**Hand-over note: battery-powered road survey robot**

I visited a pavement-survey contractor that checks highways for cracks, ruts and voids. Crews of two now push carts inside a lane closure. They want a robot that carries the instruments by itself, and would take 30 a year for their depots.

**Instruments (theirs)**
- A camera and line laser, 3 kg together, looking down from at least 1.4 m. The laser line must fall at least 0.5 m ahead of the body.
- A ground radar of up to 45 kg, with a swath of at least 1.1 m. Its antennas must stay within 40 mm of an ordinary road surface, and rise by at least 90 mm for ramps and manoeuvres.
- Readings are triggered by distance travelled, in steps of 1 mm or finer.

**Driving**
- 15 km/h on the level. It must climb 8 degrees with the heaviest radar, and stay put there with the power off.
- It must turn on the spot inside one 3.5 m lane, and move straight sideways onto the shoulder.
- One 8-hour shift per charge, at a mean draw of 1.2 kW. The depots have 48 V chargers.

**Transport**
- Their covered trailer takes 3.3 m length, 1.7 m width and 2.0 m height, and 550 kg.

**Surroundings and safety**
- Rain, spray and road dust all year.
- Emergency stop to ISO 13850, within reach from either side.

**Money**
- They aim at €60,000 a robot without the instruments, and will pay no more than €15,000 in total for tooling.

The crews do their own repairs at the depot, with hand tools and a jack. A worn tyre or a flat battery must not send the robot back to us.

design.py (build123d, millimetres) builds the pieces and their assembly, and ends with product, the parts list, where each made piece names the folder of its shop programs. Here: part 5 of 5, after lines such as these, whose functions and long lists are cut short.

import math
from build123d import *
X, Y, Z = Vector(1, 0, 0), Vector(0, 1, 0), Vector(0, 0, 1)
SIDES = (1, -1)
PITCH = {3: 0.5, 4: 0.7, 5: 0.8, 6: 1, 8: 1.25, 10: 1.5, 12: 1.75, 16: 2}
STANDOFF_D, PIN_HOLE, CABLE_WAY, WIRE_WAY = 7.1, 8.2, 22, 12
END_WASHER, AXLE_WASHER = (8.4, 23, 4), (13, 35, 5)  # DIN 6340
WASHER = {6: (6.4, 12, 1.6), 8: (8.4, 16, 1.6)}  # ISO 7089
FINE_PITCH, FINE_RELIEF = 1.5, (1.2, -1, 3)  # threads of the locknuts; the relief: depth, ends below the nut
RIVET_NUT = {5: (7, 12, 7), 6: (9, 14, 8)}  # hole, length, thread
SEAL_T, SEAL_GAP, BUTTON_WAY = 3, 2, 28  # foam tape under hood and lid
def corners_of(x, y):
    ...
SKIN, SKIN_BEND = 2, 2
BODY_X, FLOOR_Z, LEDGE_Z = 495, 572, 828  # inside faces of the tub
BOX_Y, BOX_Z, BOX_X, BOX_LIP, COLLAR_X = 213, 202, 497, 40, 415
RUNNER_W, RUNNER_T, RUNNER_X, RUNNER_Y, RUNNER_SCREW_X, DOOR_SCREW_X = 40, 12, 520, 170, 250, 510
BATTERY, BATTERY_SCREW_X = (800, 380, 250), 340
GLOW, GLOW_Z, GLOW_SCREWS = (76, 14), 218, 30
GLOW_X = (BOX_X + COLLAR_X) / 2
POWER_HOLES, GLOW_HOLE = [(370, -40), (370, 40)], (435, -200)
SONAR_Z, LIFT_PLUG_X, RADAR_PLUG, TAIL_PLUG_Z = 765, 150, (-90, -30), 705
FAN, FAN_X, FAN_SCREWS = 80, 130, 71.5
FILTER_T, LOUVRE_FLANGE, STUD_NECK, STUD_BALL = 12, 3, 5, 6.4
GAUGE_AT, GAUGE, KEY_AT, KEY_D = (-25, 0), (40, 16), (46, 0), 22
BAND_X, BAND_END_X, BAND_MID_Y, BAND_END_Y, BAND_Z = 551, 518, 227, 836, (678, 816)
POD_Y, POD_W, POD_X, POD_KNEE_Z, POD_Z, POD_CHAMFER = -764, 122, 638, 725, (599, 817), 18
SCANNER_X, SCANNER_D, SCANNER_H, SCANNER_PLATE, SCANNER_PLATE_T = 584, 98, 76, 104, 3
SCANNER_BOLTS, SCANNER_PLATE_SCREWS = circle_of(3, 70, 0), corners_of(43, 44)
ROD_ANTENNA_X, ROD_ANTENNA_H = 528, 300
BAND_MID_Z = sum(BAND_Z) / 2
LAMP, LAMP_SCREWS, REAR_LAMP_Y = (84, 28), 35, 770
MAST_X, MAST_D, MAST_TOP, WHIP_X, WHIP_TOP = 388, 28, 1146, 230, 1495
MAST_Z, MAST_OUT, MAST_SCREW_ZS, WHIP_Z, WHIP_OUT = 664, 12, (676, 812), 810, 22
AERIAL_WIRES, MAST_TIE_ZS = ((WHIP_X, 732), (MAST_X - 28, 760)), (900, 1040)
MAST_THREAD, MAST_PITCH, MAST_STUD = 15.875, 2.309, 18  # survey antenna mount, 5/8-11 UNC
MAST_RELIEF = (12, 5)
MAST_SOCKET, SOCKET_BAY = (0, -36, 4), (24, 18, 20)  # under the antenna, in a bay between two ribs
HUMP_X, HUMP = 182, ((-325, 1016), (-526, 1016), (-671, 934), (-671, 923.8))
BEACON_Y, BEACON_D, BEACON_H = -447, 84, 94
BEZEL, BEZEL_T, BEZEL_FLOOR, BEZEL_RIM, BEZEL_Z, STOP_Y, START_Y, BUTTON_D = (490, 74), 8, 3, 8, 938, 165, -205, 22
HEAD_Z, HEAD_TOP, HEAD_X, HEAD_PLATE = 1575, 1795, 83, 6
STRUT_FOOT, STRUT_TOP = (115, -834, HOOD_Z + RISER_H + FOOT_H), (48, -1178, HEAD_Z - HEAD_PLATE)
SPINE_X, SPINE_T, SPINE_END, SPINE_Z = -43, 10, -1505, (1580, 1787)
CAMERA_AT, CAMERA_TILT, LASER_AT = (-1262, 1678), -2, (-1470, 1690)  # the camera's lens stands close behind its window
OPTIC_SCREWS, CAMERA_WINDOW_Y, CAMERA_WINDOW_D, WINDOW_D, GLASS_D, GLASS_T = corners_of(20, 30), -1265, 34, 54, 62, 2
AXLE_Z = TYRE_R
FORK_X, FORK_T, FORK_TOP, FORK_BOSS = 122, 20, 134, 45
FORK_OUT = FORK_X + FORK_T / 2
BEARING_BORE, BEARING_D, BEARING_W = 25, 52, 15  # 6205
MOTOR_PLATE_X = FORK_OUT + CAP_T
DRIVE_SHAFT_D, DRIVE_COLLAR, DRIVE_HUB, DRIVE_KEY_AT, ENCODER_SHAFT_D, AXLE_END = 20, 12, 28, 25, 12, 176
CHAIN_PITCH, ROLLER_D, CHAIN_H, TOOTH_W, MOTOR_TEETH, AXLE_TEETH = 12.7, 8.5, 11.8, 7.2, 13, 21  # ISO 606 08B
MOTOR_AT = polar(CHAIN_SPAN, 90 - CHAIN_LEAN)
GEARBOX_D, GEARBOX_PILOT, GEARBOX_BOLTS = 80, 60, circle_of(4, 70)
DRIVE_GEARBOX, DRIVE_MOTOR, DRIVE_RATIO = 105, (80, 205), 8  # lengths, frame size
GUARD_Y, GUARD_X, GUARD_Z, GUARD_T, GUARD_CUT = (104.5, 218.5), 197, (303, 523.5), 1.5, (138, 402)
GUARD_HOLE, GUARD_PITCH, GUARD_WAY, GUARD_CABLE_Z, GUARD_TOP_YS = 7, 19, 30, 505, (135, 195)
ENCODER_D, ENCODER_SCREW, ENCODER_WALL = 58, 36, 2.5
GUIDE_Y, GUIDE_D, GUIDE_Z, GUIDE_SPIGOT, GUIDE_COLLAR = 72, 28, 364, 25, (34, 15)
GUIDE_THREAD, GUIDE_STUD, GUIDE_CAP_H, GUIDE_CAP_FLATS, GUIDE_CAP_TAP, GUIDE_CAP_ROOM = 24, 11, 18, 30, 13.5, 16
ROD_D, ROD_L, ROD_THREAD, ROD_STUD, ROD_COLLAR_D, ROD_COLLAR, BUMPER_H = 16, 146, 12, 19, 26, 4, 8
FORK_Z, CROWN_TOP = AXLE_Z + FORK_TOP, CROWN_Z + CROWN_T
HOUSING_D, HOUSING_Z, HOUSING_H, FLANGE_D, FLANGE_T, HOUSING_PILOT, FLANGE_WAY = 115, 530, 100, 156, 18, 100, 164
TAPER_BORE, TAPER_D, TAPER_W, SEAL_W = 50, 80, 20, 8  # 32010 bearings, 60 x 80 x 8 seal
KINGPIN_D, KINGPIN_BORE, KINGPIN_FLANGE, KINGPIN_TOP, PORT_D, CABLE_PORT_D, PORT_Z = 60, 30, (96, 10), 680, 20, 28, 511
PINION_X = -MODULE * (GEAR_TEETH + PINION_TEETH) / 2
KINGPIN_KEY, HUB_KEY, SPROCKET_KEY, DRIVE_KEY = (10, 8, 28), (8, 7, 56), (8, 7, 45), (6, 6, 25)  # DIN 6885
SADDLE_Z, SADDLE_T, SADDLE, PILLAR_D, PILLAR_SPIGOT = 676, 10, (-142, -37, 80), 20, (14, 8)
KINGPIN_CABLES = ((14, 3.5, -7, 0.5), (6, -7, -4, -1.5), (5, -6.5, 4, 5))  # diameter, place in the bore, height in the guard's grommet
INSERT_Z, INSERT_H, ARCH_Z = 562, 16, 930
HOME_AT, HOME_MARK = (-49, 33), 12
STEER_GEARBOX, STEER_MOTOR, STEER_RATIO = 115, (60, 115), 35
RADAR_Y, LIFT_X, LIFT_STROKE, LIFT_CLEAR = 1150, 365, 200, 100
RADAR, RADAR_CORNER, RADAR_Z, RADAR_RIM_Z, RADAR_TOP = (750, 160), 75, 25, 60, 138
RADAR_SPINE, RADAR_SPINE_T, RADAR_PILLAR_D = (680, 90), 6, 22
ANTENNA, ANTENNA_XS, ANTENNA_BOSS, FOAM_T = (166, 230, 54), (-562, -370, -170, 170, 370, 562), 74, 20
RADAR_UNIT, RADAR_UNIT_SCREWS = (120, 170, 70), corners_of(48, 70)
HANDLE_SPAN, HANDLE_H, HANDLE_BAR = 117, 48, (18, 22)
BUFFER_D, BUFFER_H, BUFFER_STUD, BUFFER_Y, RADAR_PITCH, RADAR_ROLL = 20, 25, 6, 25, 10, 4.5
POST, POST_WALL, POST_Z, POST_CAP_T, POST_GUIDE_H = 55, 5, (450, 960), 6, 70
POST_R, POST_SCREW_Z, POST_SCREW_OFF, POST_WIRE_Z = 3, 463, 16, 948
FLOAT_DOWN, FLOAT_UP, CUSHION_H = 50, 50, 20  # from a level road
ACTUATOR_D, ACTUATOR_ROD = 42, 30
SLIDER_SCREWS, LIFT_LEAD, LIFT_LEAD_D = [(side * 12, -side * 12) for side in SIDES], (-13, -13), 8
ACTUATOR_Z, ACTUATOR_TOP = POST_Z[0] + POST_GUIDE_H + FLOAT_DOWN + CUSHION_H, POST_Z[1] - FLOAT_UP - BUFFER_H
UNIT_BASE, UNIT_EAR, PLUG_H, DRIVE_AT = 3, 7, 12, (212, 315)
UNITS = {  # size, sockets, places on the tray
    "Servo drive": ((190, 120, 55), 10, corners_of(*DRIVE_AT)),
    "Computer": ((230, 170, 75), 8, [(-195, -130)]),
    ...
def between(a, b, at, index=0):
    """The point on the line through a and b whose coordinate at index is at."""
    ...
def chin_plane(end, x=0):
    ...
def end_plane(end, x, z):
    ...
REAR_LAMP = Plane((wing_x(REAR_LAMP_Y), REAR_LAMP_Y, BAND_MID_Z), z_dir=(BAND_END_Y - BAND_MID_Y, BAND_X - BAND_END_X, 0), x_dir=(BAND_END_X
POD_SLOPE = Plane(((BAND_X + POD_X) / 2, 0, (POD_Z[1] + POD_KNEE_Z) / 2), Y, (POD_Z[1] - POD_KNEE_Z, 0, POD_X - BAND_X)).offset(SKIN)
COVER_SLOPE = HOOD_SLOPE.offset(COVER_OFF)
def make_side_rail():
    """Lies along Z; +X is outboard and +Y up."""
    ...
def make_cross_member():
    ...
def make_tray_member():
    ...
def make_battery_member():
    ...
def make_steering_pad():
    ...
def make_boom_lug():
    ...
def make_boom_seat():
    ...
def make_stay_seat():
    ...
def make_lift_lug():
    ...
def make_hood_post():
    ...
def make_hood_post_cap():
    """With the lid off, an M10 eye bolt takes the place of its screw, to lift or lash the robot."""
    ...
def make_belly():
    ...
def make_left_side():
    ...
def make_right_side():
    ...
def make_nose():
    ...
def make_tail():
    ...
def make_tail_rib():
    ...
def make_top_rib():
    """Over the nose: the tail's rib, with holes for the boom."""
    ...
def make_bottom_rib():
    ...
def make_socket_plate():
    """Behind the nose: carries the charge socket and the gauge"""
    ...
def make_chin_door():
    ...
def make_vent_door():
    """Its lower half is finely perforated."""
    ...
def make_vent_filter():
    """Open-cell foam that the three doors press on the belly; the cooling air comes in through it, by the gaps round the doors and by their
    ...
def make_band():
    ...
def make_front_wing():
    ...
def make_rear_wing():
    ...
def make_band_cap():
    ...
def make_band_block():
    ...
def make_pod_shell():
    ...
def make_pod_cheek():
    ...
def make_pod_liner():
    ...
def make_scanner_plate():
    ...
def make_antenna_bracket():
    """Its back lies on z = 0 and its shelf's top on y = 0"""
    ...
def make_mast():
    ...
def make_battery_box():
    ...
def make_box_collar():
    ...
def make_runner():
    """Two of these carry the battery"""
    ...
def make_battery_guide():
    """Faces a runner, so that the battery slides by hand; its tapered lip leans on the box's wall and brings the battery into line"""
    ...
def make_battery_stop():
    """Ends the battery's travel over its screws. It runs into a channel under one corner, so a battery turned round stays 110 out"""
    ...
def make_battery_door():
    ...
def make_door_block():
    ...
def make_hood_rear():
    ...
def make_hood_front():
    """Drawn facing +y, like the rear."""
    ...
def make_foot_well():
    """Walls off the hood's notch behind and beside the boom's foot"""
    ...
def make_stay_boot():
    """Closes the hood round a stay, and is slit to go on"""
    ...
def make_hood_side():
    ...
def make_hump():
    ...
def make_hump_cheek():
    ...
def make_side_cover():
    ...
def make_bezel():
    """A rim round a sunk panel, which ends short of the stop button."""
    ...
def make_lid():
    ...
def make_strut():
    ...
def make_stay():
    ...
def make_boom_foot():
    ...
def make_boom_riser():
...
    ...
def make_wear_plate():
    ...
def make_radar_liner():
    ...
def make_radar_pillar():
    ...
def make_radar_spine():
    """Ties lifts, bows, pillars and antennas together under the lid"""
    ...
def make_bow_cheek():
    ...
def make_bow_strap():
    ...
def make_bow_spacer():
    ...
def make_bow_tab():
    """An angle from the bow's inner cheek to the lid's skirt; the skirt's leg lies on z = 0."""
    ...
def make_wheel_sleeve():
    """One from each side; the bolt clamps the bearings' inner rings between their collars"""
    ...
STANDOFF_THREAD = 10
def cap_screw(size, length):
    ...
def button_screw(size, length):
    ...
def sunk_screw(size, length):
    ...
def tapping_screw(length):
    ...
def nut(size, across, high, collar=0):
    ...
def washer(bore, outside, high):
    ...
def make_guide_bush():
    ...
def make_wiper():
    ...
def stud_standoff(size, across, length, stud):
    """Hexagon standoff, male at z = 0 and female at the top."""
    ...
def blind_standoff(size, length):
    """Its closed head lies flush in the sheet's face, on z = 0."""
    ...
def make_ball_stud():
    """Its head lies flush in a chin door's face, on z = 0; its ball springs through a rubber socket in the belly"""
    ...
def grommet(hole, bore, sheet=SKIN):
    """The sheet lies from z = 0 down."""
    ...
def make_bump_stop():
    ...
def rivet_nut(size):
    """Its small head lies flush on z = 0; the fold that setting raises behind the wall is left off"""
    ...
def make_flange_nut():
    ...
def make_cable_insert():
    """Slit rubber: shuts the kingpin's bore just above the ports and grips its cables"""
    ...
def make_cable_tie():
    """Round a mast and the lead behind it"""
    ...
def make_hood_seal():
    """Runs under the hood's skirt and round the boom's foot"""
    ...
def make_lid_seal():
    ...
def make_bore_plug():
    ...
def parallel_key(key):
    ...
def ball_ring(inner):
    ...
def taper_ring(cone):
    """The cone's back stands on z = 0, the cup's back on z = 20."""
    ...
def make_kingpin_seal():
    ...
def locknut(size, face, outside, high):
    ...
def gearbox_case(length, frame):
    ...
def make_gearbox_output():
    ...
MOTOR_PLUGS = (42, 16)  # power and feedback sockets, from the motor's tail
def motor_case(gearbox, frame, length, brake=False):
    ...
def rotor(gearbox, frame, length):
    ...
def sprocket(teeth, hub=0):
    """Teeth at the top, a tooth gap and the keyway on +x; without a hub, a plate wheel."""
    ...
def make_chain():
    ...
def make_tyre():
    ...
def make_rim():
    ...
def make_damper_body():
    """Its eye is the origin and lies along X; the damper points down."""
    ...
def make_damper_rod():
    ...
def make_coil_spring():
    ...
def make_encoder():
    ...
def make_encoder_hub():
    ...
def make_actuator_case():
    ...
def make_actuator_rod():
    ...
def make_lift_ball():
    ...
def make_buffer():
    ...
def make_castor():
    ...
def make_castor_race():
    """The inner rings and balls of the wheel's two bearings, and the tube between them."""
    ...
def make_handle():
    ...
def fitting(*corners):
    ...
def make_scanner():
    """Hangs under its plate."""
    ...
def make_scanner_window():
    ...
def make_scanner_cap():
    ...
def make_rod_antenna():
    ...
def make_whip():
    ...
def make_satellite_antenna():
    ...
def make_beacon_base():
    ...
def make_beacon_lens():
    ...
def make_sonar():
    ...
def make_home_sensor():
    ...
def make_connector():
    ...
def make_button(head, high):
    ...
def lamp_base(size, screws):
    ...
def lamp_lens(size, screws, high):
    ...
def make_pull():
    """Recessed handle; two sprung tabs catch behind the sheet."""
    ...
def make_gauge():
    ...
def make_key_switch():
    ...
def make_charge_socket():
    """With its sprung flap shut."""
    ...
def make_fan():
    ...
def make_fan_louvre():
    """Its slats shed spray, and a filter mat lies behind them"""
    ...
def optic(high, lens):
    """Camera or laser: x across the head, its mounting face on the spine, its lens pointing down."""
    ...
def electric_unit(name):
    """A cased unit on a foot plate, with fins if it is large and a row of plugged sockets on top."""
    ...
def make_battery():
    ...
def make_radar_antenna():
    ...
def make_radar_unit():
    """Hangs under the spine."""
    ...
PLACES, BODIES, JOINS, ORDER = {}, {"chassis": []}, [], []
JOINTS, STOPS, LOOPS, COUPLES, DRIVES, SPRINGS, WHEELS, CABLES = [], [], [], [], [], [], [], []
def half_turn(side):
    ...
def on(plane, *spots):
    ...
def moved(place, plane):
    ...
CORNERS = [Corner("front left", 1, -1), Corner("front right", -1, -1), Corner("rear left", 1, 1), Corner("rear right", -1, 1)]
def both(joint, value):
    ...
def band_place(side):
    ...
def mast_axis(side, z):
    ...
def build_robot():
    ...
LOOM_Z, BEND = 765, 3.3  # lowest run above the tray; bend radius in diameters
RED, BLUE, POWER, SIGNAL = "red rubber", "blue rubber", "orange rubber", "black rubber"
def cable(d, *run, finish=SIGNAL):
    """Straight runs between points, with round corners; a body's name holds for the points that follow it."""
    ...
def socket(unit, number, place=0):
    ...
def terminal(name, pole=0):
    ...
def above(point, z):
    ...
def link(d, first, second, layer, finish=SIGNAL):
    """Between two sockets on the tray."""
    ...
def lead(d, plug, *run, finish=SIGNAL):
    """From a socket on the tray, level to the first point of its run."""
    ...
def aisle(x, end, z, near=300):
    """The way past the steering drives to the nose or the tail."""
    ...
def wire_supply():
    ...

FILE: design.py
def wire_corner(c, number):
    """Three torsion-rated cables stand untied in an arch from the drive to the insert low in the kingpin: 745 of length take the steering, 130 degrees a metre.
    They leave by the rear port and slide in the guard's grommet, with a bow inside the motor's box for the suspension. Their plugs at the drive pass bore, port and grommet."""
    place, sockets = UNITS["Servo drive"][2].index((c.side * DRIVE_AT[0], c.end * DRIVE_AT[1])), range(UNITS["Servo drive"][1])[::-c.side]
    plug = lambda k: socket("Servo drive", sockets[k], place)
    top, (motor_y, motor_z), tail = SADDLE_Z + SADDLE_T, MOTOR_AT, DRIVE_GEARBOX + DRIVE_MOTOR[1] - MOTOR_PLATE_X
    plug_z, wall, roof = AXLE_Z + motor_z + DRIVE_MOTOR[0] / 2 + 17, GUARD_Y[0], GUARD_Z[1] - 8
    power_x, signal_x = (tail - z for z in MOTOR_PLUGS)
    runs = (
        (POWER, (motor_y + 24, plug_z + 8), [(power_x - 42, motor_y, plug_z), (power_x - 9, motor_y, plug_z)]),
        (SIGNAL, (motor_y + 44, plug_z), [(signal_x, motor_y + 44, plug_z), (signal_x, motor_y + 9, plug_z)]),
        (SIGNAL, (wall + 50, roof), [(tail + 16, wall + 28, roof), (tail + 16, wall + 42, AXLE_Z + 150), (tail - 8, wall + 42, AXLE_Z + 60),
                                     (MOTOR_PLATE_X + 18, wall - 20, AXLE_Z), (MOTOR_PLATE_X + 18, ENCODER_D / 2, AXLE_Z)]))
    for k, ((d, x, y, rise), (finish, bow, rest)) in enumerate(zip(KINGPIN_CABLES, runs)):
        z = GUARD_CABLE_Z + rise
        lead(d, plug(k), c.at(x, y, ARCH_Z - 16 * k), c.crown, c.at(x, y, KINGPIN_TOP), c.at(x, y, INSERT_Z), c.at(x, y, z),
             c.carrier, c.at(x, wall + 8, z), c.at(x, *bow), *[c.at(*p) for p in rest], finish=finish)
    for k, (d, finish, along) in enumerate(zip((9, 6), (POWER, SIGNAL), MOTOR_PLUGS), 3):
        end = c.at(PINION_X, STEER_MOTOR[0] / 2 + 26, top + STEER_GEARBOX + STEER_MOTOR[1] - along)
        lead(d, plug(k), end + c.back * 50, end, finish=finish)
    sensor = c.level(top + 36).from_local_coords(HOME_AT)
    lead(4, plug(5), c.at(HOME_AT[0], 100, LOOM_Z - 10), above(sensor, LOOM_Z - 10), sensor)
    link(7, socket("Fuse bar", (4, 2, 3, 1)[number]), plug(6), 9 + number % 2, RED)
    link(7, socket("Bus bar", (3, 1, 2, 0)[number]), plug(7), 11 + number % 2, BLUE)
    link(6, socket("Motion controller", number), plug(8), 13 + number % 2)
    link(5, terminal(f"drive {number + 1}"), plug(9), 15 + number % 2)


def wire_side(side):
    hand, x, place, pod = "left" if side > 0 else "right", side * 425, half_turn(side), Pos(0, POD_Y, 0) * half_turn(side)
    face = moved(place, COVER_SLOPE)
    for pole, y, seat in ((-2, STOP_Y, 0), (2, START_Y, BEZEL_FLOOR)):
        end = face.from_local_coords((y, 0, seat - 48))
        lead(5, terminal(hand + " buttons", pole), end - face.z_dir * 45, end)
    sonar = Vector(side * (BAND_X + SKIN - 20), 0, BAND_MID_Z)
    lead(4, socket("Motion controller", 7 + (side > 0)), Vector(x, 0, BAND_MID_Z + 5), Vector(side * BODY_X, 0, BAND_MID_Z), sonar)
    rear = moved(band_place(side), REAR_LAMP)
    lead(4, terminal("lamps", 1), Vector(x, side * 20 + 120, 800), Vector(x, 700, BAND_MID_Z), rear.offset(-80).origin, rear.origin)
    into_pod = lambda k, z: (Vector(x + side * 8 * k, -120 - 20 * k, 820 - 8 * k), Vector(x + side * 8 * k, POD_Y + 70, z), Vector(x + side * 8 * k, POD_Y, z))
    slope = moved(pod, POD_SLOPE)
    lead(4, socket("Radio router", 2 + (side > 0)), *into_pod(0, 754), (side * ROD_ANTENNA_X, POD_Y, 754), (side * ROD_ANTENNA_X, POD_Y, POD_Z[1] + SKIN - 14))
    lead(4, terminal("lamps", 0), *into_pod(1, 742), slope.offset((742 - slope.origin.Z) / slope.z_dir.Z).origin, slope.origin)
    lead(7, socket("Computer", 4 + (side > 0)), *into_pod(2, 729), (side * SCANNER_X, POD_Y, 729), (side * SCANNER_X, POD_Y, POD_Z[0] - SKIN - SCANNER_PLATE_T + 14))
    u, v = side * GLOW_HOLE[0], GLOW_HOLE[1]
    lead(4, terminal("lamps", -1), (u, v, LOOM_Z - 16), (u, v, BOX_Z + 120), (side * GLOW_X, v, BOX_Z + 60), (side * GLOW_X, v, GLOW_Z), (side * GLOW_X, -BOX_Y - 2 * SKIN, GLOW_Z))
    fan = chin_plane(1, side * FAN_X)
    lead(3, terminal("fans", side), *aisle(side * FAN_X, 1, 750), fan.from_local_coords((0, FAN / 2 + 25, -14)), fan.from_local_coords((0, FAN / 2, -14)))
    whip, mast = (end_plane(1, side * x, z) for x, z in AERIAL_WIRES)
    behind, plug = (lambda z: mast_axis(side, z) + Y * (MAST_D / 2 + 3)), mast_axis(side, MAST_TOP) + Vector(MAST_SOCKET)
    rises = (on(whip, (0, 0, WHIP_OUT), (0, WHIP_Z - 20 - whip.origin.Z, WHIP_OUT)),
             [*on(mast, (0, 0, 34), (0, 40, 34)), behind(MAST_TIE_ZS[0] - 20), behind(MAST_TIE_ZS[1] + 20), behind(MAST_TIE_ZS[1] + 50) + Vector(30, -8, 0), plug - Z * 30, plug])
    for k, (wall, unit, number) in enumerate(((whip, "Radio router", 4 + (side > 0)), (mast, "Navigation unit", 2 + (side > 0)))):
        lead(4, socket(unit, number), *aisle(side * (160 - 8 * k), 1, 790 + 8 * k), *on(wall, (0, 15, -70), (0, 0, -30)), *rises[k])
    inner, outer = (end_plane(1, side * LIFT_PLUG_X, TAIL_PLUG_Z).offset(z).origin for z in (-16, 44))
    lead(6, terminal(hand + " lift"), *aisle(side * 142, 1, 775), inner - Y * 50, inner)
    post = lambda x, y, z: Vector(side * LIFT_X + x, RADAR_Y + y, z)  # the lead lies in a loose turn round the buffer, and slides in its grommet from a bow outside
    cable(4, outer, outer + Y * 40, post(0, -150, TAIL_PLUG_Z - 30), post(0, -70, POST_WIRE_Z), post(0, -19, POST_WIRE_Z), post(17, -8, POST_WIRE_Z - 4),
          hand + " lift case", post(17, 17, ACTUATOR_TOP + 40), post(-16, 17, ACTUATOR_TOP + 32), post(*LIFT_LEAD, ACTUATOR_TOP + 24), post(*LIFT_LEAD, ACTUATOR_TOP))


def wire_payload():
    for end in SIDES:
        sonar = end_plane(end, 0, SONAR_Z).offset(-20).origin
        lead(4, socket("Motion controller", 9 + (end > 0)), Vector(0, end * 430, SONAR_Z), sonar)
    beacon = Vector(0, BEACON_Y, HUMP[0][1] + SKIN - 16)
    lead(5, terminal("beacon"), above(beacon, 900), beacon)
    along = lambda z, spot: Vector(between(STRUT_FOOT, STRUT_TOP, z, 2)) + Vector(spot)
    camera, laser = Plane(Pos(0, *CAMERA_AT) * Rot(CAMERA_TILT, 0, 0)), Plane((0, *LASER_AT))
    for k, (d, source, spot, unit, x, beside) in enumerate(((4, socket("Motion controller", 11), (0, 5), camera, 28, [(42, -1210, 1640)]), (6, socket("Computer", 6), (-4, -1), camera, 10, []),
                                                           (6, terminal("laser"), (4, -1), laser, 20, [(58, -1250, 1640), (58, -1340, 1715)]))):
        foot, end = along(STRUT_FOOT[2], spot), unit.from_local_coords((x, 32, 30))
        lead(d, source, *aisle(122 + 8 * k, -1, 775), above(foot, 775), foot, along(HEAD_Z + 35, spot), *beside, end + unit.y_dir * 26, end)
    inner, outer = (end_plane(1, RADAR_PLUG[0], TAIL_PLUG_Z).offset(z).origin for z in (-16, 44))
    for d, source, x in ((8, socket("Computer", 7), 2), (4, socket("Motion controller", 12), -4)):
        lead(d, source, *aisle(RADAR_PLUG[0] + x, 1, 785, 260), inner + Vector(x, -50, 0), inner + X * x)
    plug = Vector(RADAR_PLUG[0], RADAR_Y + RADAR_PLUG[1], RADAR_TOP)
    cable(8, outer, outer + Y * 50, outer + Vector(0, 50, -330), "radar", plug + Z * 160, plug + Z * 44)
    unit_x, level = RADAR_UNIT[0] / 2, RADAR_SPINE_Z - 29
    cable(5, "radar", plug - Z * 16, above(plug, level), (-unit_x, plug.Y, level))
    for x in ANTENNA_XS:
        foot, z = Vector(x, RADAR_Y + 26 - ANTENNA_BOSS, RADAR_FLOOR + ANTENNA[2] + 8), level + abs(x) // 200 * 8 + 4
        cable(3.5, "radar", foot, above(foot, z), (math.copysign(unit_x, x), foot.Y, z))


def build_harness():
    wire_supply()
    for number, corner in enumerate(CORNERS):
        wire_corner(corner, number)
    for side in SIDES:
        wire_side(side)
    wire_payload()

ALUMINIUM, SHEET, STEEL, SHAFT = "aluminium 6061-T6", "aluminium 5052-H32", "mild steel S235", "alloy steel 42CrMo4"
ORANGE, WHITE, GREY, BLACK, BRIGHT = "#e0480e paint", "#e6e6ee paint", "#c4c4d2 paint", "black paint", "aluminium"
MADE = {
    (STEEL, BLACK): ["Side rail", "Cross member", "Tray member", "Battery member", "Steering pad", "Boom lug", "Boom seat", "Stay seat", "Lift lug", "Hood post", "Hood post cap"],
    (STEEL, ORANGE): ["Battery box", "Box collar"],
    (SHEET, ORANGE): ["Belly", "Left side", "Right side", "Nose", "Tail", "Top rib", "Tail rib", "Bottom rib", "Chin door", "Vent door", "Battery door", "Hood front", "Hood rear", "Hood side", "Hump", "Hump cheek", "Foot well"],
    (SHEET, WHITE): ["Band", "Front wing", "Rear wing", "Band cap", "Pod shell", "Pod cheek", "Pod liner", "Scanner plate", "Antenna bracket", "Chain cover", "Chain band",
                     "Left guard", "Right guard", "Left guard roof", "Right guard roof"],
    (SHEET, GREY): ["Side cover"],
    (SHEET, BRIGHT): ["Tray", "Socket plate"],
    (ALUMINIUM, ORANGE): ["Boom riser"],
    (ALUMINIUM, WHITE): ["Band block", "Mast", "Strut", "Stay", "Boom foot", "Stay pad", "Bracket floor", "Bracket roof", "Bracket back", "Bracket cheek", "Lift arm", "Post plate", "Post", "Post cap"],
    (ALUMINIUM, BRIGHT): ["Door block", "Runner", "Head back", "Head spine", "Steering housing", "Saddle", "Pillar", "Crown", "Guide cap", "Clevis", "Fork", "Mirrored fork", "Bearing cap", "Motor plate", "Tie bar", "Tie spacer",
                          "Hub", "Lift clevis", "Tilt bar", "Lift foot", "Battery stop", "Radar spine", "Nut plate"],
    (SHAFT, "nickel"): ["Kingpin", "Axle", "Guide tube"],
    (STEEL, "blackened steel"): ["Steering stop", "Sprocket hub"],
    (SHAFT, "blackened steel"): ["Steering gear", "Steering pinion"],
    (SHAFT, "chrome"): ["Guide rod"],
    ("stainless steel 304", "stainless steel"): ["Axle sleeve", "Bow cheek", "Bow strap", "Bow spacer", "Bow tab", "Wheel sleeve", "Tensioner sleeve"],
    ("acetal (POM)", "white plastic"): ["Tensioner", "Post guide", "Post slider", "Radar pillar"],
    ("PA12", WHITE): ["Head cover", "Head chin", "Left encoder cover", "Right encoder cover"],
    ("ASA", "#d2d2dc plastic"): ["Lid", "Radar lid"],
    ("ASA", "white plastic"): ["Radar tray", "Bezel"],
    ("HDPE", "white plastic"): ["Wear plate", "Battery guide"],
    ("rubber EPDM", "#e0480e rubber"): ["Stay boot", "Arm boot"],
    ("foam", "dark grey foam"): ["Radar liner"],
    ("foam", "black foam"): ["Vent filter"],
    ("FR4", "green"): ["Stop board"],
}


def thread(size, start, way, depth, male=False, pitch=None):
    return {"male": male, "d": size, "pitch": pitch or PITCH[size], "from": Vector(start), "to": Vector(start) + way * depth}


def tapped(size, points, way, depth):
    return [thread(size, p, way, depth) for p in points]


def stud(size, start, depth, pitch=None):
    return [thread(size, (0, 0, start), -Z, depth, True, pitch)]


def bought(name, finish, grams, threads=(), material=None):
    return {"bought": name, "finish": finish, "grams": grams, **({"threads": list(threads)} if threads else {}), **({"material": material} if material else {})}


DRIVE_UNIT = "servo motor 48 V 1200 W 3000 rpm (3600 at most) with encoder and 9 N m power-off brake with latching hand release, on planetary gearbox 8:1"
STEER_UNIT = "servo motor 48 V 400 W 3000 rpm with multi-turn absolute encoder, on planetary gearbox 35:1"
WHEEL_UNIT, DAMPER_UNIT = "wheel 16 x 6.5-8, knobbed tyre on aluminium rim, 4 x 100", "coil-over damper 145 mm, 45 mm stroke, preload collar, spring 19 N/mm, free length 106"
ENCODER_UNIT, CASTOR_UNIT = "hollow-shaft encoder 58 mm, 24 V, 2500 lines, with clamp ring", "rubber wheel 120 x 46 for 25 km/h, on two sealed ball bearings 6002"
LIFT_UNIT = "in-line linear actuator 24 V 60 W, 750 N (2500 static), 200 mm stroke, self-locking lead screw, rod keyed in its case against turning, ball eye, end switches, position feedback, CAN"
BEARING_UNIT, SCANNER_UNIT, BEACON_UNIT = "sealed ball bearing 6205-2RS C3", "16-line laser scanner 12 V 10 W", "amber LED beacon 24 V 5 W"
MARKER_UNIT, GLOW_UNIT = "LED marker lamp 24 V 1 W", "blue LED lamp 24 V 1 W"
GEARBOX_THREADS = tapped(6, [(*p, 0) for p in GEARBOX_BOLTS], -Z, 13)
OUTPUT_THREADS = tapped(8, [(0, 0, DRIVE_COLLAR + DRIVE_HUB - 1)], -Z, 19)
OPTIC_THREADS = tapped(5, [(SPINE_X + SPINE_T / 2, *p) for p in OPTIC_SCREWS], X, 9)
STANDARD = {"Cap screw": "ISO4762", "Button screw": "ISO7380", "Sunk screw": "ISO10642", "Lock nut": "ISO7040", "Thin nut": "ISO4035", "Washer": "ISO7089"}
BOUGHT = {
    "Tapping screw": {"bought": "TAPPING 4.2x13"},
    "Wheel bearing": bought(BEARING_UNIT, "steel", 85, material="steel"),
    "Wheel bearing ring": bought(BEARING_UNIT, "steel", 45, material="steel"),
    "End washer": bought("hardened washer DIN 6340 8.4 x 23 x 4", "zinc steel", 11, material="steel"),
    "Axle washer": bought("hardened washer DIN 6340 13 x 35 x 5", "zinc steel", 32, material="steel"),
    "Ball stud": bought("self-clinching ball stud 6.4 x 21, coated with its door", ORANGE, 5, material="steel"),
    "Stud socket": bought("rubber socket for a 6.4 ball stud in 2 mm sheet, lets go at 15 N", "black rubber", 1, material="rubber EPDM"),
    "Blind standoff M5x20": bought("blind self-clinching standoff M5 x 20, coated with its cover", GREY, 5, tapped(5, [(0, 0, 20)], -Z, STANDOFF_THREAD), "steel"),
    "Cable grommet": bought("rubber grommet 14 x 22 for 2 mm sheet", "black rubber", 2, material="rubber EPDM"),
    "Guard grommet": bought("rubber grommet 25 x 30 for 1.5 mm sheet", "black rubber", 2, material="rubber EPDM"),
    "Housing grommet": bought("rubber edge grommet 155 x 164 for 2 mm sheet", "black rubber", 17, material="rubber EPDM"),
    "Wire grommet": bought("rubber grommet 5 x 12 for 2 mm sheet", "black rubber", 1, material="rubber EPDM"),
    "Post grommet": bought("rubber grommet 5 x 12 for a 5 mm wall", "black rubber", 1, material="rubber EPDM"),
    "Button grommet": bought("rubber grommet 20 x 28 for 2 mm sheet", "black rubber", 3, material="rubber EPDM"),
    "Cable insert": bought("slit sealing insert for a 30 mm bore, cables of 14, 6 and 5", "black rubber", 11, material="rubber EPDM"),
    "Cable tie": bought("cable tie 3.6 x 140, weatherproof", "white plastic", 1, material="PA6"),
    "Hood seal": bought("self-adhesive closed-cell foam tape 10 x 3", "dark grey foam", 25, material="foam"),
    "Lid seal": bought("self-adhesive closed-cell foam tape 6 x 3", "light grey foam", 8, material="foam"),
    "Patch screw M8x20": bought("button screw ISO 7380 M8 x 20 with a nylon locking patch", "zinc steel", 10, stud(8, 0, 20), "steel"),
    "Patch screw M12x25": bought("button screw ISO 7380 M12 x 25 with a nylon locking patch", "zinc steel", 30, stud(12, 0, 25), "steel"),
    "Flange nut M8": bought("serrated flange lock nut DIN 6923 M8", "zinc steel", 7, tapped(8, [(0, 0, 0)], Z, 8), "steel"),
    **{f"Rivet nut M{size}": bought(f"knurled small-head rivet nut M{size}", "zinc steel", size - 3, tapped(size, [(0, 0, -length)], Z, grip), "steel") for size, (_, length, grip) in RIVET_NUT.items()},
    "Bore plug": bought("ribbed plug for a 30 mm bore", "black plastic", 2, material="HDPE"),
    "Ring nut M22": bought("ring nut M22 x 1.5", "black plastic", 3, [thread(BUTTON_D, (0, 0, 0), Z, 6, pitch=1.5)]),
    "Locknut KM10": bought("bearing locknut KMK 10 with its locking screw, M50 x 1.5", "steel", 140, [thread(TAPER_BORE, (0, 0, 0), Z, 11, pitch=FINE_PITCH)], "steel"),
    "Locknut KM5": bought("bearing locknut KMK 5 with its locking screw, M25 x 1.5", "steel", 30, [thread(BEARING_BORE, (0, 0, 0), Z, 9, pitch=FINE_PITCH)], "steel"),
    "Spacer M3x10": bought("hexagon spacer M3 x 10, male-female", "brass", 2, stud(3, 0, 5) + tapped(3, [(0, 0, 10)], -Z, 8)),
    "Spacer M5x45": bought("hexagon spacer M5 x 45, male-female", "zinc steel", 18, stud(5, 0, 8) + tapped(5, [(0, 0, 45)], -Z, 12)),
    "Spacer M5x65": bought("hexagon spacer M5 x 65, male-female", "zinc steel", 27, stud(5, 0, 8) + tapped(5, [(0, 0, 65)], -Z, 12)),
    "Kingpin key": bought("parallel key DIN 6885 A 10 x 8 x 28", "steel", 16, material="steel"),
    "Hub key": bought("parallel key DIN 6885 A 8 x 7 x 56", "steel", 24, material="steel"),
    "Sprocket key": bought("parallel key DIN 6885 A 8 x 7 x 45", "steel", 19, material="steel"),
    "Kingpin cup": bought("tapered roller bearing 32010, cup", "steel", 130, material="steel"),
    "Kingpin cone": bought("tapered roller bearing 32010, cone with rollers", "steel", 250, material="steel"),
    "Kingpin seal": bought("shaft seal 60 x 80 x 8", "black rubber", 25, material="rubber NBR"),
    "Guide bush": bought("bronze-backed PTFE-lined plain bush 16 x 18 x 15", "bronze", 6, material="phosphor bronze"),
    "Wiper": bought("press-in wiper ring 16 x 22 x 3", "black rubber", 1, material="rubber NBR"),
    "Bump stop": bought("polyurethane buffer ring 15.5 x 28 x 8", "white rubber", 4, material="TPU"),
    "Damper": bought(DAMPER_UNIT, "black paint", 150),
    "Damper rod": bought(DAMPER_UNIT, "black paint", 80),
    "Coil spring": bought(DAMPER_UNIT, "black paint", 170, material="spring steel"),
    "Tyre": bought(WHEEL_UNIT, "black rubber", 3600, material="rubber NR"),
    "Rim": bought(WHEEL_UNIT, "polished aluminium", 2200, material="aluminium A356"),
    "Drive motor": bought(DRIVE_UNIT, "black paint", 3300),
    "Drive rotor": bought(DRIVE_UNIT, "steel", 1200),
    "Drive gearbox": bought(DRIVE_UNIT, "aluminium", 1500, GEARBOX_THREADS),
    "Gearbox output": bought(DRIVE_UNIT, "steel", 650, OUTPUT_THREADS),
    "Steering motor": bought(STEER_UNIT, "black paint", 1000),
    "Steering rotor": bought(STEER_UNIT, "steel", 600),
    "Steering gearbox": bought(STEER_UNIT, "aluminium", 1900, GEARBOX_THREADS),
    "Steering output": bought(STEER_UNIT, "steel", 650, OUTPUT_THREADS),
    "Motor sprocket": bought("sprocket 08B, 13 teeth, hardened, bore 20 with keyway", "blackened steel", 190, material="steel"),
    "Axle sprocket": bought("weld-on plate wheel sprocket 08B, 21 teeth, hardened teeth, bore 38", "blackened steel", 240, material="steel"),
    "Chain": bought("roller chain 08B-1, 62 links", "steel", 540, material="steel"),
    "Wheel encoder": bought(ENCODER_UNIT, "black paint", 200),
    "Encoder hub": bought(ENCODER_UNIT, "steel", 60),
    "Home sensor": bought("inductive sensor M12, 24 V", "nickel", 30, stud(12, 26, 45, 1)),
    "Lift actuator": bought(LIFT_UNIT, "aluminium", 1450, tapped(6, [(0, 0, ACTUATOR_TOP - ACTUATOR_Z)], -Z, BUFFER_STUD + 3) + tapped(4, [(*p, ACTUATOR_TOP - ACTUATOR_Z) for p in SLIDER_SCREWS], -Z, 12)),
    "Lift rod": bought(LIFT_UNIT, "chrome", 600),
    "Lift ball": bought(LIFT_UNIT, "steel", 11),
    "Buffer": bought("polyurethane buffer 20 x 25 with M6 stud", "white rubber", 13, stud(6, 0, BUFFER_STUD), "TPU"),
    "Float cushion": bought("cellular polyurethane buffer ring 32 x 44 x 20", "white rubber", 8, material="TPU"),
    "Radar wheel": bought(CASTOR_UNIT, "black rubber", 380),
    "Radar wheel race": bought(CASTOR_UNIT, "steel", 60),
    "Radar gasket": bought("H-section sealing profile for 3 mm walls, cut to length and bonded into a ring", "#d2d2dc rubber", 200, material="rubber EPDM"),
    "Handle": bought("bridge handle, 117 mm centres", "black plastic", 90, tapped(6, [(0, end * HANDLE_SPAN / 2, 0) for end in SIDES], Z, 14)),
    "Radar antenna": bought("shielded ground radar antenna pair, 0.4 to 1.2 GHz", "dark grey plastic", 1900, tapped(5, [(0, side * ANTENNA_BOSS, RADAR_SPINE_Z - RADAR_FLOOR) for side in SIDES], -Z, 12)),
    "Radar unit": bought("multi-channel ground radar unit 12 V 30 W", "aluminium", 1500, tapped(5, [(*p, 0) for p in RADAR_UNIT_SCREWS], -Z, 12)),
    "Connector": bought("circular panel socket M16 with its plug, keyed, IP67", "black plastic", 45, stud(16, 0, 16)),
    "Scanner": bought(SCANNER_UNIT, "#dcdce4 paint", 350, tapped(4, [(*p, 0) for p in SCANNER_BOLTS], -Z, 8)),
    "Scanner window": bought(SCANNER_UNIT, "#1c7fe0 plastic", 400),
    "Scanner cap": bought(SCANNER_UNIT, "#dcdce4 paint", 120),
    "Rod antenna": bought("fibreglass rod antenna, 4G", "white plastic", 150, stud(16, 0, 14)),
    "Whip": bought("whip antenna, 433 MHz", "#b4b4bc paint", 130, stud(10, 0, 20)),
    "Satellite antenna": bought("GNSS survey antenna, 5/8-11 mount", "#dcdce4 plastic", 400, [thread(MAST_THREAD, (0, 0, 0), Z, MAST_STUD + 2, pitch=MAST_PITCH)]),
    "Beacon base": bought(BEACON_UNIT, "white plastic", 150, stud(16, 0, 16)),
    "Beacon lens": bought(BEACON_UNIT, "#ffa018 plastic", 70),
    "Marker lamp base": bought(MARKER_UNIT, "chrome", 25),
    "Marker lamp lens": bought(MARKER_UNIT, "#fff2a0 plastic", 15),
    "Ground lamp base": bought(GLOW_UNIT, "#78b4f0 plastic", 8),
    "Ground lamp lens": bought(GLOW_UNIT, "#78b4f0 plastic", 6),
    "Sonar": bought("ultrasonic range sensor M16, 12 V", "black plastic", 20, stud(16, 0, 20)),
    "Stop button": bought("emergency stop button 22 mm, two break contacts, 24 V", "#e01818 plastic", 60, stud(BUTTON_D, 0, 18, 1.5)),
    "Start button": bought("lit push button 22 mm, 24 V", "stainless steel", 40, stud(BUTTON_D, 0, 18, 1.5)),
    "Key switch": bought("two-pole key switch 22 mm, 60 V 3 A", "chrome", 70, stud(KEY_D, 0, 18, 1.5)),
    "Charge gauge": bought("battery gauge 48 V", "black plastic", 30),
    "Charge socket": bought("charging socket 58 V 50 A with sprung flap", "#e0480e plastic", 260),
    "Pull": bought("snap-in flush pull 110 x 32", "chrome", 30, material="ABS"),
    "Fan": bought("fan 80 x 25, 24 V 3 W, with M4 inserts", "black plastic", 90, tapped(4, [(*p, 0) for p in corners_of(FAN_SCREWS / 2, FAN_SCREWS / 2)], Z, 25)),
    "Fan louvre": bought("louvred cover with filter mat for an 80 mm frame, IP54", "black plastic", 35, material="ABS"),
    "Profile camera": bought("sealed 3D laser profile camera 12 V 12 W with lens", "black paint", 750, OPTIC_THREADS),
    "Line laser": bought("sealed line laser projector 24 V 25 W with enable input", "dark grey paint", 800, OPTIC_THREADS),
    "Window": bought("coated glass window 62 x 2", "#202028 glass", 15, material="glass"),
    "Battery": bought("sealed LiFePO4 battery 48 V 280 Ah with BMS, protection, thermistors and isolator", "#24509a paint", 123000, tapped(8, [(*p, 0) for p in corners_of(BATTERY_SCREW_X, RUNNER_Y)], Z, 16)),
    "Servo drive": bought("two-axis servo drive 48 V, 75 A and 30 A peak, CAN, two-channel safe torque off, brake output", "black paint", 1300),
    "Computer": bought("fanless industrial computer 12 V 90 W with solid-state disk", "dark grey paint", 3200),
    "Motion controller": bought("real-time motion controller 12 V 10 W, CAN, four range inputs, trigger outputs", "aluminium", 600),
    "Radio router": bought("4G and radio router with Ethernet switch, 12 V 12 W", "#24509a paint", 450),
    "Navigation unit": bought("GNSS and inertial navigation unit 12 V 5 W", "#c02820 paint", 500),
    "Converter 24 V": bought("isolated DC-DC converter 48 to 24 V 350 W, remote on/off", "aluminium", 750),
    "Converter 12 V": bought("isolated DC-DC converter 48 to 12 V 250 W, remote on/off", "aluminium", 750),
    "Fuse bar": bought("covered distribution block 58 V with five 80 A fuses", "black plastic", 350),
    "Bus bar": bought("covered bus bar 300 A", "black plastic", 350),
    "Contactor": bought("DC contactor 300 A with precharge and mirror contact, coil 24 V", "black plastic", 600),
    "Main fuse": bought("fuse block 58 V, 250 A main and branch fuses of 60, 15, 10 and 1 A", "black plastic", 250),
    "Safety relay": bought("two-channel safety relay 24 V 3 W, PL e, cross-short detection, monitored start, one instant and two contacts delayed 1.5 s, 6 A", "#f0c020 plastic", 350),
    "Brake chopper": bought("brake chopper 48 V 70 A, switching at 58 V", "black paint", 400),
    "Brake resistor": bought("aluminium-clad brake resistor 0.9 ohm, 20 kJ a stop, with thermal switch", "aluminium", 1000),
}
FORK_THREADS = tapped(ROD_THREAD, [(side * GUIDE_Y, FORK_TOP, 0) for side in SIDES], -Y, 20)

PLANNED_THREADS = {
    "Mast": stud(MAST_THREAD, MAST_TOP - MAST_Z + MAST_STUD, MAST_STUD - MAST_RELIEF[1], MAST_PITCH),
    "Guide rod": stud(ROD_THREAD, -ROD_RELIEF[1], ROD_STUD - ROD_RELIEF[1]),
    "Guide tube": stud(GUIDE_THREAD, CROWN_TOP - GUIDE_Z + GUIDE_STUD, GUIDE_STUD + 1, FINE_PITCH),
    "Guide cap": [thread(GUIDE_THREAD, (0, 0, 0), Z, GUIDE_CAP_TAP, pitch=FINE_PITCH)],
    "Kingpin": stud(TAPER_BORE, KINGPIN_TOP, KINGPIN_TOP - NUT_Z + FINE_RELIEF[1], FINE_PITCH),
    "Axle": stud(BEARING_BORE, AXLE_THREAD_END, AXLE_THREAD_END - FORK_OUT + FINE_RELIEF[1], FINE_PITCH),
    "Radar spine": tapped(6, [(*p, 0) for p in LIFT_BOLTS + BOW_BOLTS], Z, RADAR_SPINE_T),
    "Fork": FORK_THREADS,
    "Mirrored fork": FORK_THREADS,
}


def piece_list():
    pieces = {name: {"folder": name.lower().replace(" ", "_"), "material": material, "finish": finish} for (material, finish), names in MADE.items() for name in names}
    for name, threads in PLANNED_THREADS.items():
        pieces[name]["threads"] = threads
    standard = {name: {"bought": f"{code} {name.split()[-1]}"} for name in PLACES for kind, code in STANDARD.items() if name.startswith(kind)}
    return pieces | standard | BOUGHT


def copies(name, piece):
    return [place * piece for place in PLACES[name]]


if __name__ == "__main__":
    build_robot()
    build_harness()
    assembly = Compound(children=[
        *copies("Side rail", make_side_rail()),  # Side rail
        *copies("Cross member", make_cross_member()),  # Cross member
        *copies("Tray member", make_tray_member()),  # Tray member
        *copies("Battery member", make_battery_member()),  # Battery member
        *copies("Steering pad", make_steering_pad()),  # Steering pad
        *copies("Hood post", make_hood_post()),  # Hood post
        *copies("Hood post cap", make_hood_post_cap()),  # Hood post cap
        *copies("Boom lug", make_boom_lug()),  # Boom lug
        *copies("Boom seat", make_boom_seat()),  # Boom seat
        *copies("Stay seat", make_stay_seat()),  # Stay seat
        *copies("Lift lug", make_lift_lug()),  # Lift lug
        *copies("Rivet nut M5", rivet_nut(5)),  # Rivet nut M5
        *copies("Rivet nut M6", rivet_nut(6)),  # Rivet nut M6
        *copies("Steering housing", make_steering_housing()),  # Steering housing
        *copies("Kingpin cup", taper_ring(False)),  # Kingpin cup
        *copies("Kingpin cone", taper_ring(True)),  # Kingpin cone
        *copies("Kingpin seal", make_kingpin_seal()),  # Kingpin seal
        *copies("Cap screw M8x25", cap_screw(8, 25)),  # Cap screw M8x25
        *copies("Belly", make_belly()),  # Belly
        *copies("Cable grommet", grommet(CABLE_WAY, 14)),  # Cable grommet
        *copies("Wire grommet", grommet(WIRE_WAY, 5)),  # Wire grommet
        *copies("Housing grommet", grommet(FLANGE_WAY, FLANGE_D - 1)),  # Housing grommet
        *copies("Vent door", make_vent_door()),  # Vent door
        *copies("Ball stud", make_ball_stud()),  # Ball stud
        *copies("Stud socket", grommet(WIRE_WAY, STUD_NECK - 0.3)),  # Stud socket
        *copies("Vent filter", make_vent_filter()),  # Vent filter
        *copies("Pull", make_pull()),  # Pull
        *copies("Button screw M4x10", button_screw(4, 10)),  # Button screw M4x10
        *copies("Chin door", make_chin_door()),  # Chin door
        *copies("Fan", make_fan()),  # Fan
        *copies("Fan louvre", make_fan_louvre()),  # Fan louvre
        *copies("Button screw M5x16", button_screw(5, 16)),  # Button screw M5x16
        *copies("Battery box", make_battery_box()),  # Battery box
        *copies("Box collar", make_box_collar()),  # Box collar
        *copies("Runner", make_runner()),  # Runner
        *copies("Battery guide", make_battery_guide()),  # Battery guide
        *copies("Battery stop", make_battery_stop()),  # Battery stop
        *copies("Button screw M6x12", button_screw(6, 12)),  # Button screw M6x12
        *copies("Ground lamp base", lamp_base(GLOW, GLOW_SCREWS)),  # Ground lamp base
        *copies("Ground lamp lens", lamp_lens(GLOW, GLOW_SCREWS, 12)),  # Ground lamp lens
        *copies("Tapping screw", tapping_screw(13)),  # Tapping screw
        *copies("Cap screw M6x20", cap_screw(6, 20)),  # Cap screw M6x20
        *copies("Axle", make_axle()),  # Axle
        *copies("Hub key", parallel_key(HUB_KEY)),  # Hub key
        *copies("Hub", make_hub()),  # Hub
        *copies("Rim", make_rim()),  # Rim
        *copies("Tyre", make_tyre()),  # Tyre
        *copies("Cap screw M10x20", cap_screw(10, 20)),  # Cap screw M10x20
        *copies("Axle sleeve", make_axle_sleeve()),  # Axle sleeve
        *copies("Fork", make_fork()),  # Fork
        *copies("Mirrored fork", make_mirrored_fork()),  # Mirrored fork
        *copies("Wheel bearing", ball_ring(False)),  # Wheel bearing
        *copies("Wheel bearing ring", ball_ring(True)),  # Wheel bearing ring
        *copies("Guide rod", make_guide_rod()),  # Guide rod
        *copies("Bump stop", make_bump_stop()),  # Bump stop
        *copies("Clevis", make_clevis()),  # Clevis
        *copies("Cap screw M6x25", cap_screw(6, 25)),  # Cap screw M6x25
        *copies("Bearing cap", make_bearing_cap()),  # Bearing cap
        *copies("Tie bar", make_tie_bar()),  # Tie bar
        *copies("Locknut KM5", locknut(BEARING_BORE, 32, 38, 9)),  # Locknut KM5
        *copies("Cap screw M8x35", cap_screw(8, 35)),  # Cap screw M8x35
        *copies("Wheel encoder", make_encoder()),  # Wheel encoder
        *copies("Encoder hub", make_encoder_hub()),  # Encoder hub
        *copies("Cap screw M4x8", cap_screw(4, 8)),  # Cap screw M4x8
        *copies("Left encoder cover", make_left_encoder_cover()),  # Left encoder cover
        *copies("Tie spacer", make_tie_spacer()),  # Tie spacer
        *copies("Sprocket key", parallel_key(SPROCKET_KEY)),  # Sprocket key
        *copies("Motor plate", make_motor_plate()),  # Motor plate
        *copies("Tensioner sleeve", make_tensioner_sleeve()),  # Tensioner sleeve
        *copies("Tensioner", make_tensioner()),  # Tensioner
        *copies("End washer", washer(*END_WASHER)),  # End washer
        *copies("Button screw M8x55", button_screw(8, 55)),  # Button screw M8x55
        *copies("Flange nut M8", make_flange_nut()),  # Flange nut M8
        *copies("Cap screw M6x35", cap_screw(6, 35)),  # Cap screw M6x35
        *copies("Drive motor", motor_case(DRIVE_GEARBOX, *DRIVE_MOTOR, brake=True)),  # Drive motor
        *copies("Drive rotor", rotor(DRIVE_GEARBOX, *DRIVE_MOTOR)),  # Drive rotor
        *copies("Gearbox output", make_gearbox_output()),  # Gearbox output
        *copies("Drive gearbox", gearbox_case(DRIVE_GEARBOX, DRIVE_MOTOR[0])),  # Drive gearbox
        *copies("Motor sprocket", sprocket(MOTOR_TEETH, 37)),  # Motor sprocket
        *copies("Patch screw M8x20", button_screw(8, 20)),  # Patch screw M8x20
        *copies("Axle sprocket", sprocket(AXLE_TEETH)),  # Axle sprocket
        *copies("Sprocket hub", make_sprocket_hub()),  # Sprocket hub
        *copies("Axle washer", washer(*AXLE_WASHER)),  # Axle washer
        *copies("Washer M6", washer(*WASHER[6])),  # Washer M6
        *copies("Washer M8", washer(*WASHER[8])),  # Washer M8
        *copies("Patch screw M12x25", button_screw(12, 25)),  # Patch screw M12x25
        *copies("Chain", make_chain()),  # Chain
        *copies("Spacer M5x45", stud_standoff(5, 8, 45, 8)),  # Spacer M5x45
        *copies("Chain cover", make_chain_cover()),  # Chain cover
        *copies("Chain band", make_chain_band()),  # Chain band
        *copies("Button screw M5x10", button_screw(5, 10)),  # Button screw M5x10
        *copies("Spacer M5x65", stud_standoff(5, 8, 65, 8)),  # Spacer M5x65
        *copies("Left guard", make_left_guard()),  # Left guard
        *copies("Left guard roof", make_left_guard_roof()),  # Left guard roof
        *copies("Guard grommet", grommet(GUARD_WAY, 25, GUARD_T)),  # Guard grommet
        *copies("Crown", make_crown()),  # Crown
        *copies("Kingpin", make_kingpin()),  # Kingpin
        *copies("Bore plug", make_bore_plug()),  # Bore plug
        *copies("Cap screw M8x30", cap_screw(8, 30)),  # Cap screw M8x30
        *copies("Guide tube", make_guide_tube()),  # Guide tube
        *copies("Guide bush", make_guide_bush()),  # Guide bush
        *copies("Wiper", make_wiper()),  # Wiper
        *copies("Guide cap", make_guide_cap()),  # Guide cap
        *copies("Damper", make_damper_body()),  # Damper
        *copies("Damper rod", make_damper_rod()),  # Damper rod
        *copies("Coil spring", make_coil_spring()),  # Coil spring
        *copies("Cap screw M8x45", cap_screw(8, 45)),  # Cap screw M8x45
        *copies("Lock nut M8", nut(8, 13, 6.8, 2.4)),  # Lock nut M8
        *copies("Kingpin key", parallel_key(KINGPIN_KEY)),  # Kingpin key
        *copies("Steering gear", make_steering_gear()),  # Steering gear
        *copies("Locknut KM10", locknut(TAPER_BORE, 62, 70, 11)),  # Locknut KM10
        *copies("Steering stop", make_steering_stop()),  # Steering stop
        *copies("Cable insert", make_cable_insert()),  # Cable insert
        *copies("Pillar", make_pillar()),  # Pillar
        *copies("Saddle", make_saddle()),  # Saddle
        *copies("Steering motor", motor_case(STEER_GEARBOX, *STEER_MOTOR)),  # Steering motor
        *copies("Steering rotor", rotor(STEER_GEARBOX, *STEER_MOTOR)),  # Steering rotor
        *copies("Steering output", make_gearbox_output()),  # Steering output
        *copies("Steering gearbox", gearbox_case(STEER_GEARBOX, STEER_MOTOR[0])),  # Steering gearbox
        *copies("Steering pinion", make_steering_pinion()),  # Steering pinion
        *copies("Home sensor", make_home_sensor()),  # Home sensor
        *copies("Thin nut M12x1", nut(12, 18, 6)),  # Thin nut M12x1
        *copies("Right encoder cover", make_right_encoder_cover()),  # Right encoder cover
        *copies("Right guard", make_right_guard()),  # Right guard
        *copies("Right guard roof", make_right_guard_roof()),  # Right guard roof
        *copies("Tray", make_tray()),  # Tray
        *copies("Servo drive", electric_unit("Servo drive")),  # Servo drive
        *copies("Computer", electric_unit("Computer")),  # Computer
        *copies("Motion controller", electric_unit("Motion controller")),  # Motion controller
        *copies("Radio router", electric_unit("Radio router")),  # Radio router
        *copies("Navigation unit", electric_unit("Navigation unit")),  # Navigation unit
        *copies("Converter 24 V", electric_unit("Converter 24 V")),  # Converter 24 V
        *copies("Converter 12 V", electric_unit("Converter 12 V")),  # Converter 12 V
        *copies("Fuse bar", electric_unit("Fuse bar")),  # Fuse bar
        *copies("Bus bar", electric_unit("Bus bar")),  # Bus bar
        *copies("Contactor", electric_unit("Contactor")),  # Contactor
        *copies("Main fuse", electric_unit("Main fuse")),  # Main fuse
        *copies("Safety relay", electric_unit("Safety relay")),  # Safety relay
        *copies("Brake chopper", electric_unit("Brake chopper")),  # Brake chopper
        *copies("Brake resistor", electric_unit("Brake resistor")),  # Brake resistor
        *copies("Spacer M3x10", stud_standoff(3, 5.5, 10, 5)),  # Spacer M3x10
        *copies("Stop board", make_stop_board()),  # Stop board
        *copies("Cap screw M3x8", cap_screw(3, 8)),  # Cap screw M3x8
        *copies("Battery", make_battery()),  # Battery
        *copies("Post", make_post()),  # Post
        *copies("Post cap", make_post_cap()),  # Post cap
        *copies("Post grommet", grommet(WIRE_WAY, 5, POST_WALL)),  # Post grommet
        *copies("Lift actuator", make_actuator_case()),  # Lift actuator
        *copies("Lift rod", make_actuator_rod()),  # Lift rod
        *copies("Lift ball", make_lift_ball()),  # Lift ball
        *copies("Buffer", make_buffer()),  # Buffer
        *copies("Post slider", make_post_slider()),  # Post slider
        *copies("Sunk screw M4x16", sunk_screw(4, 16)),  # Sunk screw M4x16
        *copies("Float cushion", washer(ACTUATOR_ROD + 2, ACTUATOR_D + 2, CUSHION_H)),  # Float cushion
        *copies("Button screw M8x70", button_screw(8, 70)),  # Button screw M8x70
        *copies("Post guide", make_post_guide()),  # Post guide
        *copies("Tilt bar", make_tilt_bar()),  # Tilt bar
        *copies("Cap screw M5x25", cap_screw(5, 25)),  # Cap screw M5x25
        *copies("Button screw M4x16", button_screw(4, 16)),  # Button screw M4x16
        *copies("Lift arm", make_lift_arm()),  # Lift arm
        *copies("Post plate", make_post_plate()),  # Post plate
        *copies("Cap screw M5x16", cap_screw(5, 16)),  # Cap screw M5x16
        *copies("Cap screw M10x30", cap_screw(10, 30)),  # Cap screw M10x30
        *copies("Arm boot", make_arm_boot()),  # Arm boot
        *copies("Left side", make_left_side()),  # Left side
        *copies("Nose", make_nose()),  # Nose
        *copies("Tail", make_tail()),  # Tail
        *copies("Bottom rib", make_bottom_rib()),  # Bottom rib
        *copies("Right side", make_right_side()),  # Right side
        *copies("Top rib", make_top_rib()),  # Top rib
        *copies("Sonar", make_sonar()),  # Sonar
        *copies("Thin nut M16", nut(16, 24, 8)),  # Thin nut M16
        *copies("Tail rib", make_tail_rib()),  # Tail rib
        *copies("Band", make_band()),  # Band
        *copies("Front wing", make_front_wing()),  # Front wing
        *copies("Rear wing", make_rear_wing()),  # Rear wing
        *copies("Band cap", make_band_cap()),  # Band cap
        *copies("Band block", make_band_block()),  # Band block
        *copies("Pod cheek", make_pod_cheek()),  # Pod cheek
        *copies("Pod shell", make_pod_shell()),  # Pod shell
        *copies("Pod liner", make_pod_liner()),  # Pod liner
        *copies("Rod antenna", make_rod_antenna()),  # Rod antenna
        *copies("Marker lamp base", lamp_base(LAMP, LAMP_SCREWS)),  # Marker lamp base
        *copies("Marker lamp lens", lamp_lens(LAMP, LAMP_SCREWS, 17)),  # Marker lamp lens
        *copies("Scanner plate", make_scanner_plate()),  # Scanner plate
        *copies("Scanner", make_scanner()),  # Scanner
        *copies("Scanner window", make_scanner_window()),  # Scanner window
        *copies("Scanner cap", make_scanner_cap()),  # Scanner cap
        *copies("Socket plate", make_socket_plate()),  # Socket plate
        *copies("Charge socket", make_charge_socket()),  # Charge socket
        *copies("Cap screw M4x12", cap_screw(4, 12)),  # Cap screw M4x12
        *copies("Charge gauge", make_gauge()),  # Charge gauge
        *copies("Button screw M4x6", button_screw(4, 6)),  # Button screw M4x6
        *copies("Key switch", make_key_switch()),  # Key switch
        *copies("Ring nut M22", nut(BUTTON_D, 27, 6)),  # Ring nut M22
        *copies("Connector", make_connector()),  # Connector
        *copies("Antenna bracket", make_antenna_bracket()),  # Antenna bracket
        *copies("Mast", make_mast()),  # Mast
        *copies("Cable tie", make_cable_tie()),  # Cable tie
        *copies("Hood seal", make_hood_seal()),  # Hood seal
        *copies("Door block", make_door_block()),  # Door block
        *copies("Battery door", make_battery_door()),  # Battery door
        *copies("Hood front", make_hood_front()),  # Hood front
        *copies("Foot well", make_foot_well()),  # Foot well
        *copies("Hood side", make_hood_side()),  # Hood side
        *copies("Hood rear", make_hood_rear()),  # Hood rear
        *copies("Hump", make_hump()),  # Hump
        *copies("Hump cheek", make_hump_cheek()),  # Hump cheek
        *copies("Beacon base", make_beacon_base()),  # Beacon base
        *copies("Beacon lens", make_beacon_lens()),  # Beacon lens
        *copies("Lid seal", make_lid_seal()),  # Lid seal
        *copies("Button grommet", grommet(BUTTON_WAY, 20)),  # Button grommet
        *copies("Side cover", make_side_cover()),  # Side cover
        *copies("Blind standoff M5x20", blind_standoff(5, 20)),  # Blind standoff M5x20
        *copies("Button screw M10x16", button_screw(10, 16)),  # Button screw M10x16
        *copies("Bezel", make_bezel()),  # Bezel
        *copies("Stop button", make_button(40, 32)),  # Stop button
        *copies("Start button", make_button(26, 9)),  # Start button
        *copies("Lid", make_lid()),  # Lid
        *copies("Satellite antenna", make_satellite_antenna()),  # Satellite antenna
        *copies("Whip", make_whip()),  # Whip
        *copies("Thin nut M10", nut(10, 16, 5)),  # Thin nut M10
        *copies("Boom foot", make_boom_foot()),  # Boom foot
        *copies("Strut", make_strut()),  # Strut
        *copies("Bracket floor", make_bracket_floor()),  # Bracket floor
        *copies("Bracket back", make_bracket_back()),  # Bracket back
        *copies("Bracket roof", make_bracket_roof()),  # Bracket roof
        *copies("Stay", make_stay()),  # Stay
        *copies("Stay pad", make_stay_pad()),  # Stay pad
        *copies("Bracket cheek", make_bracket_cheek()),  # Bracket cheek
        *copies("Boom riser", make_boom_riser()),  # Boom riser
        *copies("Cap screw M8x65", cap_screw(8, 65)),  # Cap screw M8x65
        *copies("Cap screw M8x20", cap_screw(8, 20)),  # Cap screw M8x20
        *copies("Stay boot", make_stay_boot()),  # Stay boot
        *copies("Head spine", make_head_spine()),  # Head spine
        *copies("Head back", make_head_back()),  # Head back
        *copies("Profile camera", optic(60, 50)),  # Profile camera
        *copies("Line laser", optic(80, 44)),  # Line laser
        *copies("Head chin", make_head_chin()),  # Head chin
        *copies("Window", fitting((0, 0), (GLASS_D / 2, 0), (GLASS_D / 2, GLASS_T), (0, GLASS_T))),  # Window
        *copies("Head cover", make_head_cover()),  # Head cover
        *copies("Button screw M5x12", button_screw(5, 12)),  # Button screw M5x12
        *copies("Wear plate", make_wear_plate()),  # Wear plate
        *copies("Radar tray", make_radar_tray()),  # Radar tray
        *copies("Nut plate", make_nut_plate()),  # Nut plate
        *copies("Radar pillar", make_radar_pillar()),  # Radar pillar
        *copies("Sunk screw M6x20", sunk_screw(6, 20)),  # Sunk screw M6x20
        *copies("Radar liner", make_radar_liner()),  # Radar liner
        *copies("Radar antenna", make_radar_antenna()),  # Radar antenna
        *copies("Radar spine", make_radar_spine()),  # Radar spine
        *copies("Radar unit", make_radar_unit()),  # Radar unit
        *copies("Sunk screw M5x16", sunk_screw(5, 16)),  # Sunk screw M5x16
        *copies("Radar gasket", make_radar_gasket()),  # Radar gasket
        *copies("Radar lid", make_radar_lid()),  # Radar lid
        *copies("Lift foot", make_lift_foot()),  # Lift foot
        *copies("Lift clevis", make_lift_clevis()),  # Lift clevis
        *copies("Bow strap", make_bow_strap()),  # Bow strap
        *copies("Bow spacer", make_bow_spacer()),  # Bow spacer
        *copies("Bow cheek", make_bow_cheek()),  # Bow cheek
        *copies("Bow tab", make_bow_tab()),  # Bow tab
        *copies("Handle", make_handle()),  # Handle
        *copies("Cap screw M6x12", cap_screw(6, 12)),  # Cap screw M6x12
        *copies("Radar wheel", make_castor()),  # Radar wheel
        *copies("Radar wheel race", make_castor_race()),  # Radar wheel race
        *copies("Wheel sleeve", make_wheel_sleeve()),  # Wheel sleeve
        *copies("Cap screw M6x30", cap_screw(6, 30)),  # Cap screw M6x30
        *copies("Button screw M4x12", button_screw(4, 12)),  # Button screw M4x12
    ])

    product = {
        "name": "Road survey robot",
        "yearly": 30,
        "pieces": piece_list(),
        "bodies": BODIES,
        # Every screw in metal without a lock nut or patch is set with thread locker; screws, fittings and laps that pass a weather skin are bedded in sealant. Neither is listed
        "joins": JOINS,
        "joints": JOINTS,
        "stops": STOPS,
        "loops": LOOPS,
        "couples": COUPLES,
        "drives": DRIVES,
        "springs": SPRINGS,
        "rolls": {"along": [0, -1, 0], "wheels": WHEELS},
        "tools": [{"on": "Head spine-1", "at": [0, *LASER_AT], "payload_kg": 3}, {"on": "Radar spine-1", "at": [0, RADAR_Y, RADAR_TOP], "payload_kg": 15}],
        # Rails: 48 V from the battery through the 250 A fuse and the contactor to the fuse bar, 160 A rated, and back by the bus bar; 24 V 14 A and 12 V 20 A from the converters, ahead of the contactor.
        # The key's second pole switches both converters on.
        # Each corner's servo drive, on its own 80 A fuse, feeds its wheel motor (30 A, 66 A peak; 4 x 4 mm2 and a pair for the brake) and its steering motor (10 A, 30 A peak; 4 x 1.5 mm2), and reads both motor encoders, the wheel encoder and the home sensor.
        # The chopper on the fuse bar burns up to 3.7 kW of braking when the battery takes none or the contactor is open; charging ends at 95 %, which leaves room for 460 m of descent.
        # The brake resistor's thermal switch lies in series with the first stop channel at the safety relay, so a hot resistor stops the robot and is cut off from the battery.
        # The stop board (24 V) leads two channels through both stop buttons to the safety relay, and the start buttons through the contactor's mirror contact. It feeds lamps and fans from the key.
        # A stop cuts laser, lifts and beacon at once and tells the motion controller to brake; 1.5 s later it opens the contactor and both torque-off channels of every drive, and the brakes fall in.
        # The 12 V rail feeds computer, controller, router and navigation unit. The computer feeds and reads camera, radar and scanners; the router takes the four aerials, the navigation unit the two satellite antennas.
        # The motion controller runs the drives and both lifts, in step, over CAN, feeds and reads each sonar on its own socket, and triggers camera and radar by the distance run.
        "cables": CABLES,
        "order": ORDER,
        "show": [
            {"move": both("lift", FLOAT_DOWN) | both("float", -FLOAT_DOWN), "seconds": 0.3},
            {"move": both("lift", LIFT_STROKE), "seconds": 0.8},
            {"move": {c.name + " steering": c.side * c.end * 58 for c in CORNERS}, "seconds": 1},
            {"move": {c.name + " steering": 0 for c in CORNERS}, "seconds": 1},
            {"move": both("lift", FLOAT_DOWN), "seconds": 0.8},
            {"move": both("lift", 0) | both("float", 0), "seconds": 0.3},
            {"move": {"roll": 1250}, "seconds": 2.5},
        ],
        "spec": {"grams": 520000, "volts": 48, "watts": 1200, "run_hours": 8, "size": [3000, 2 * RADAR[0], HEAD_TOP]},
    }
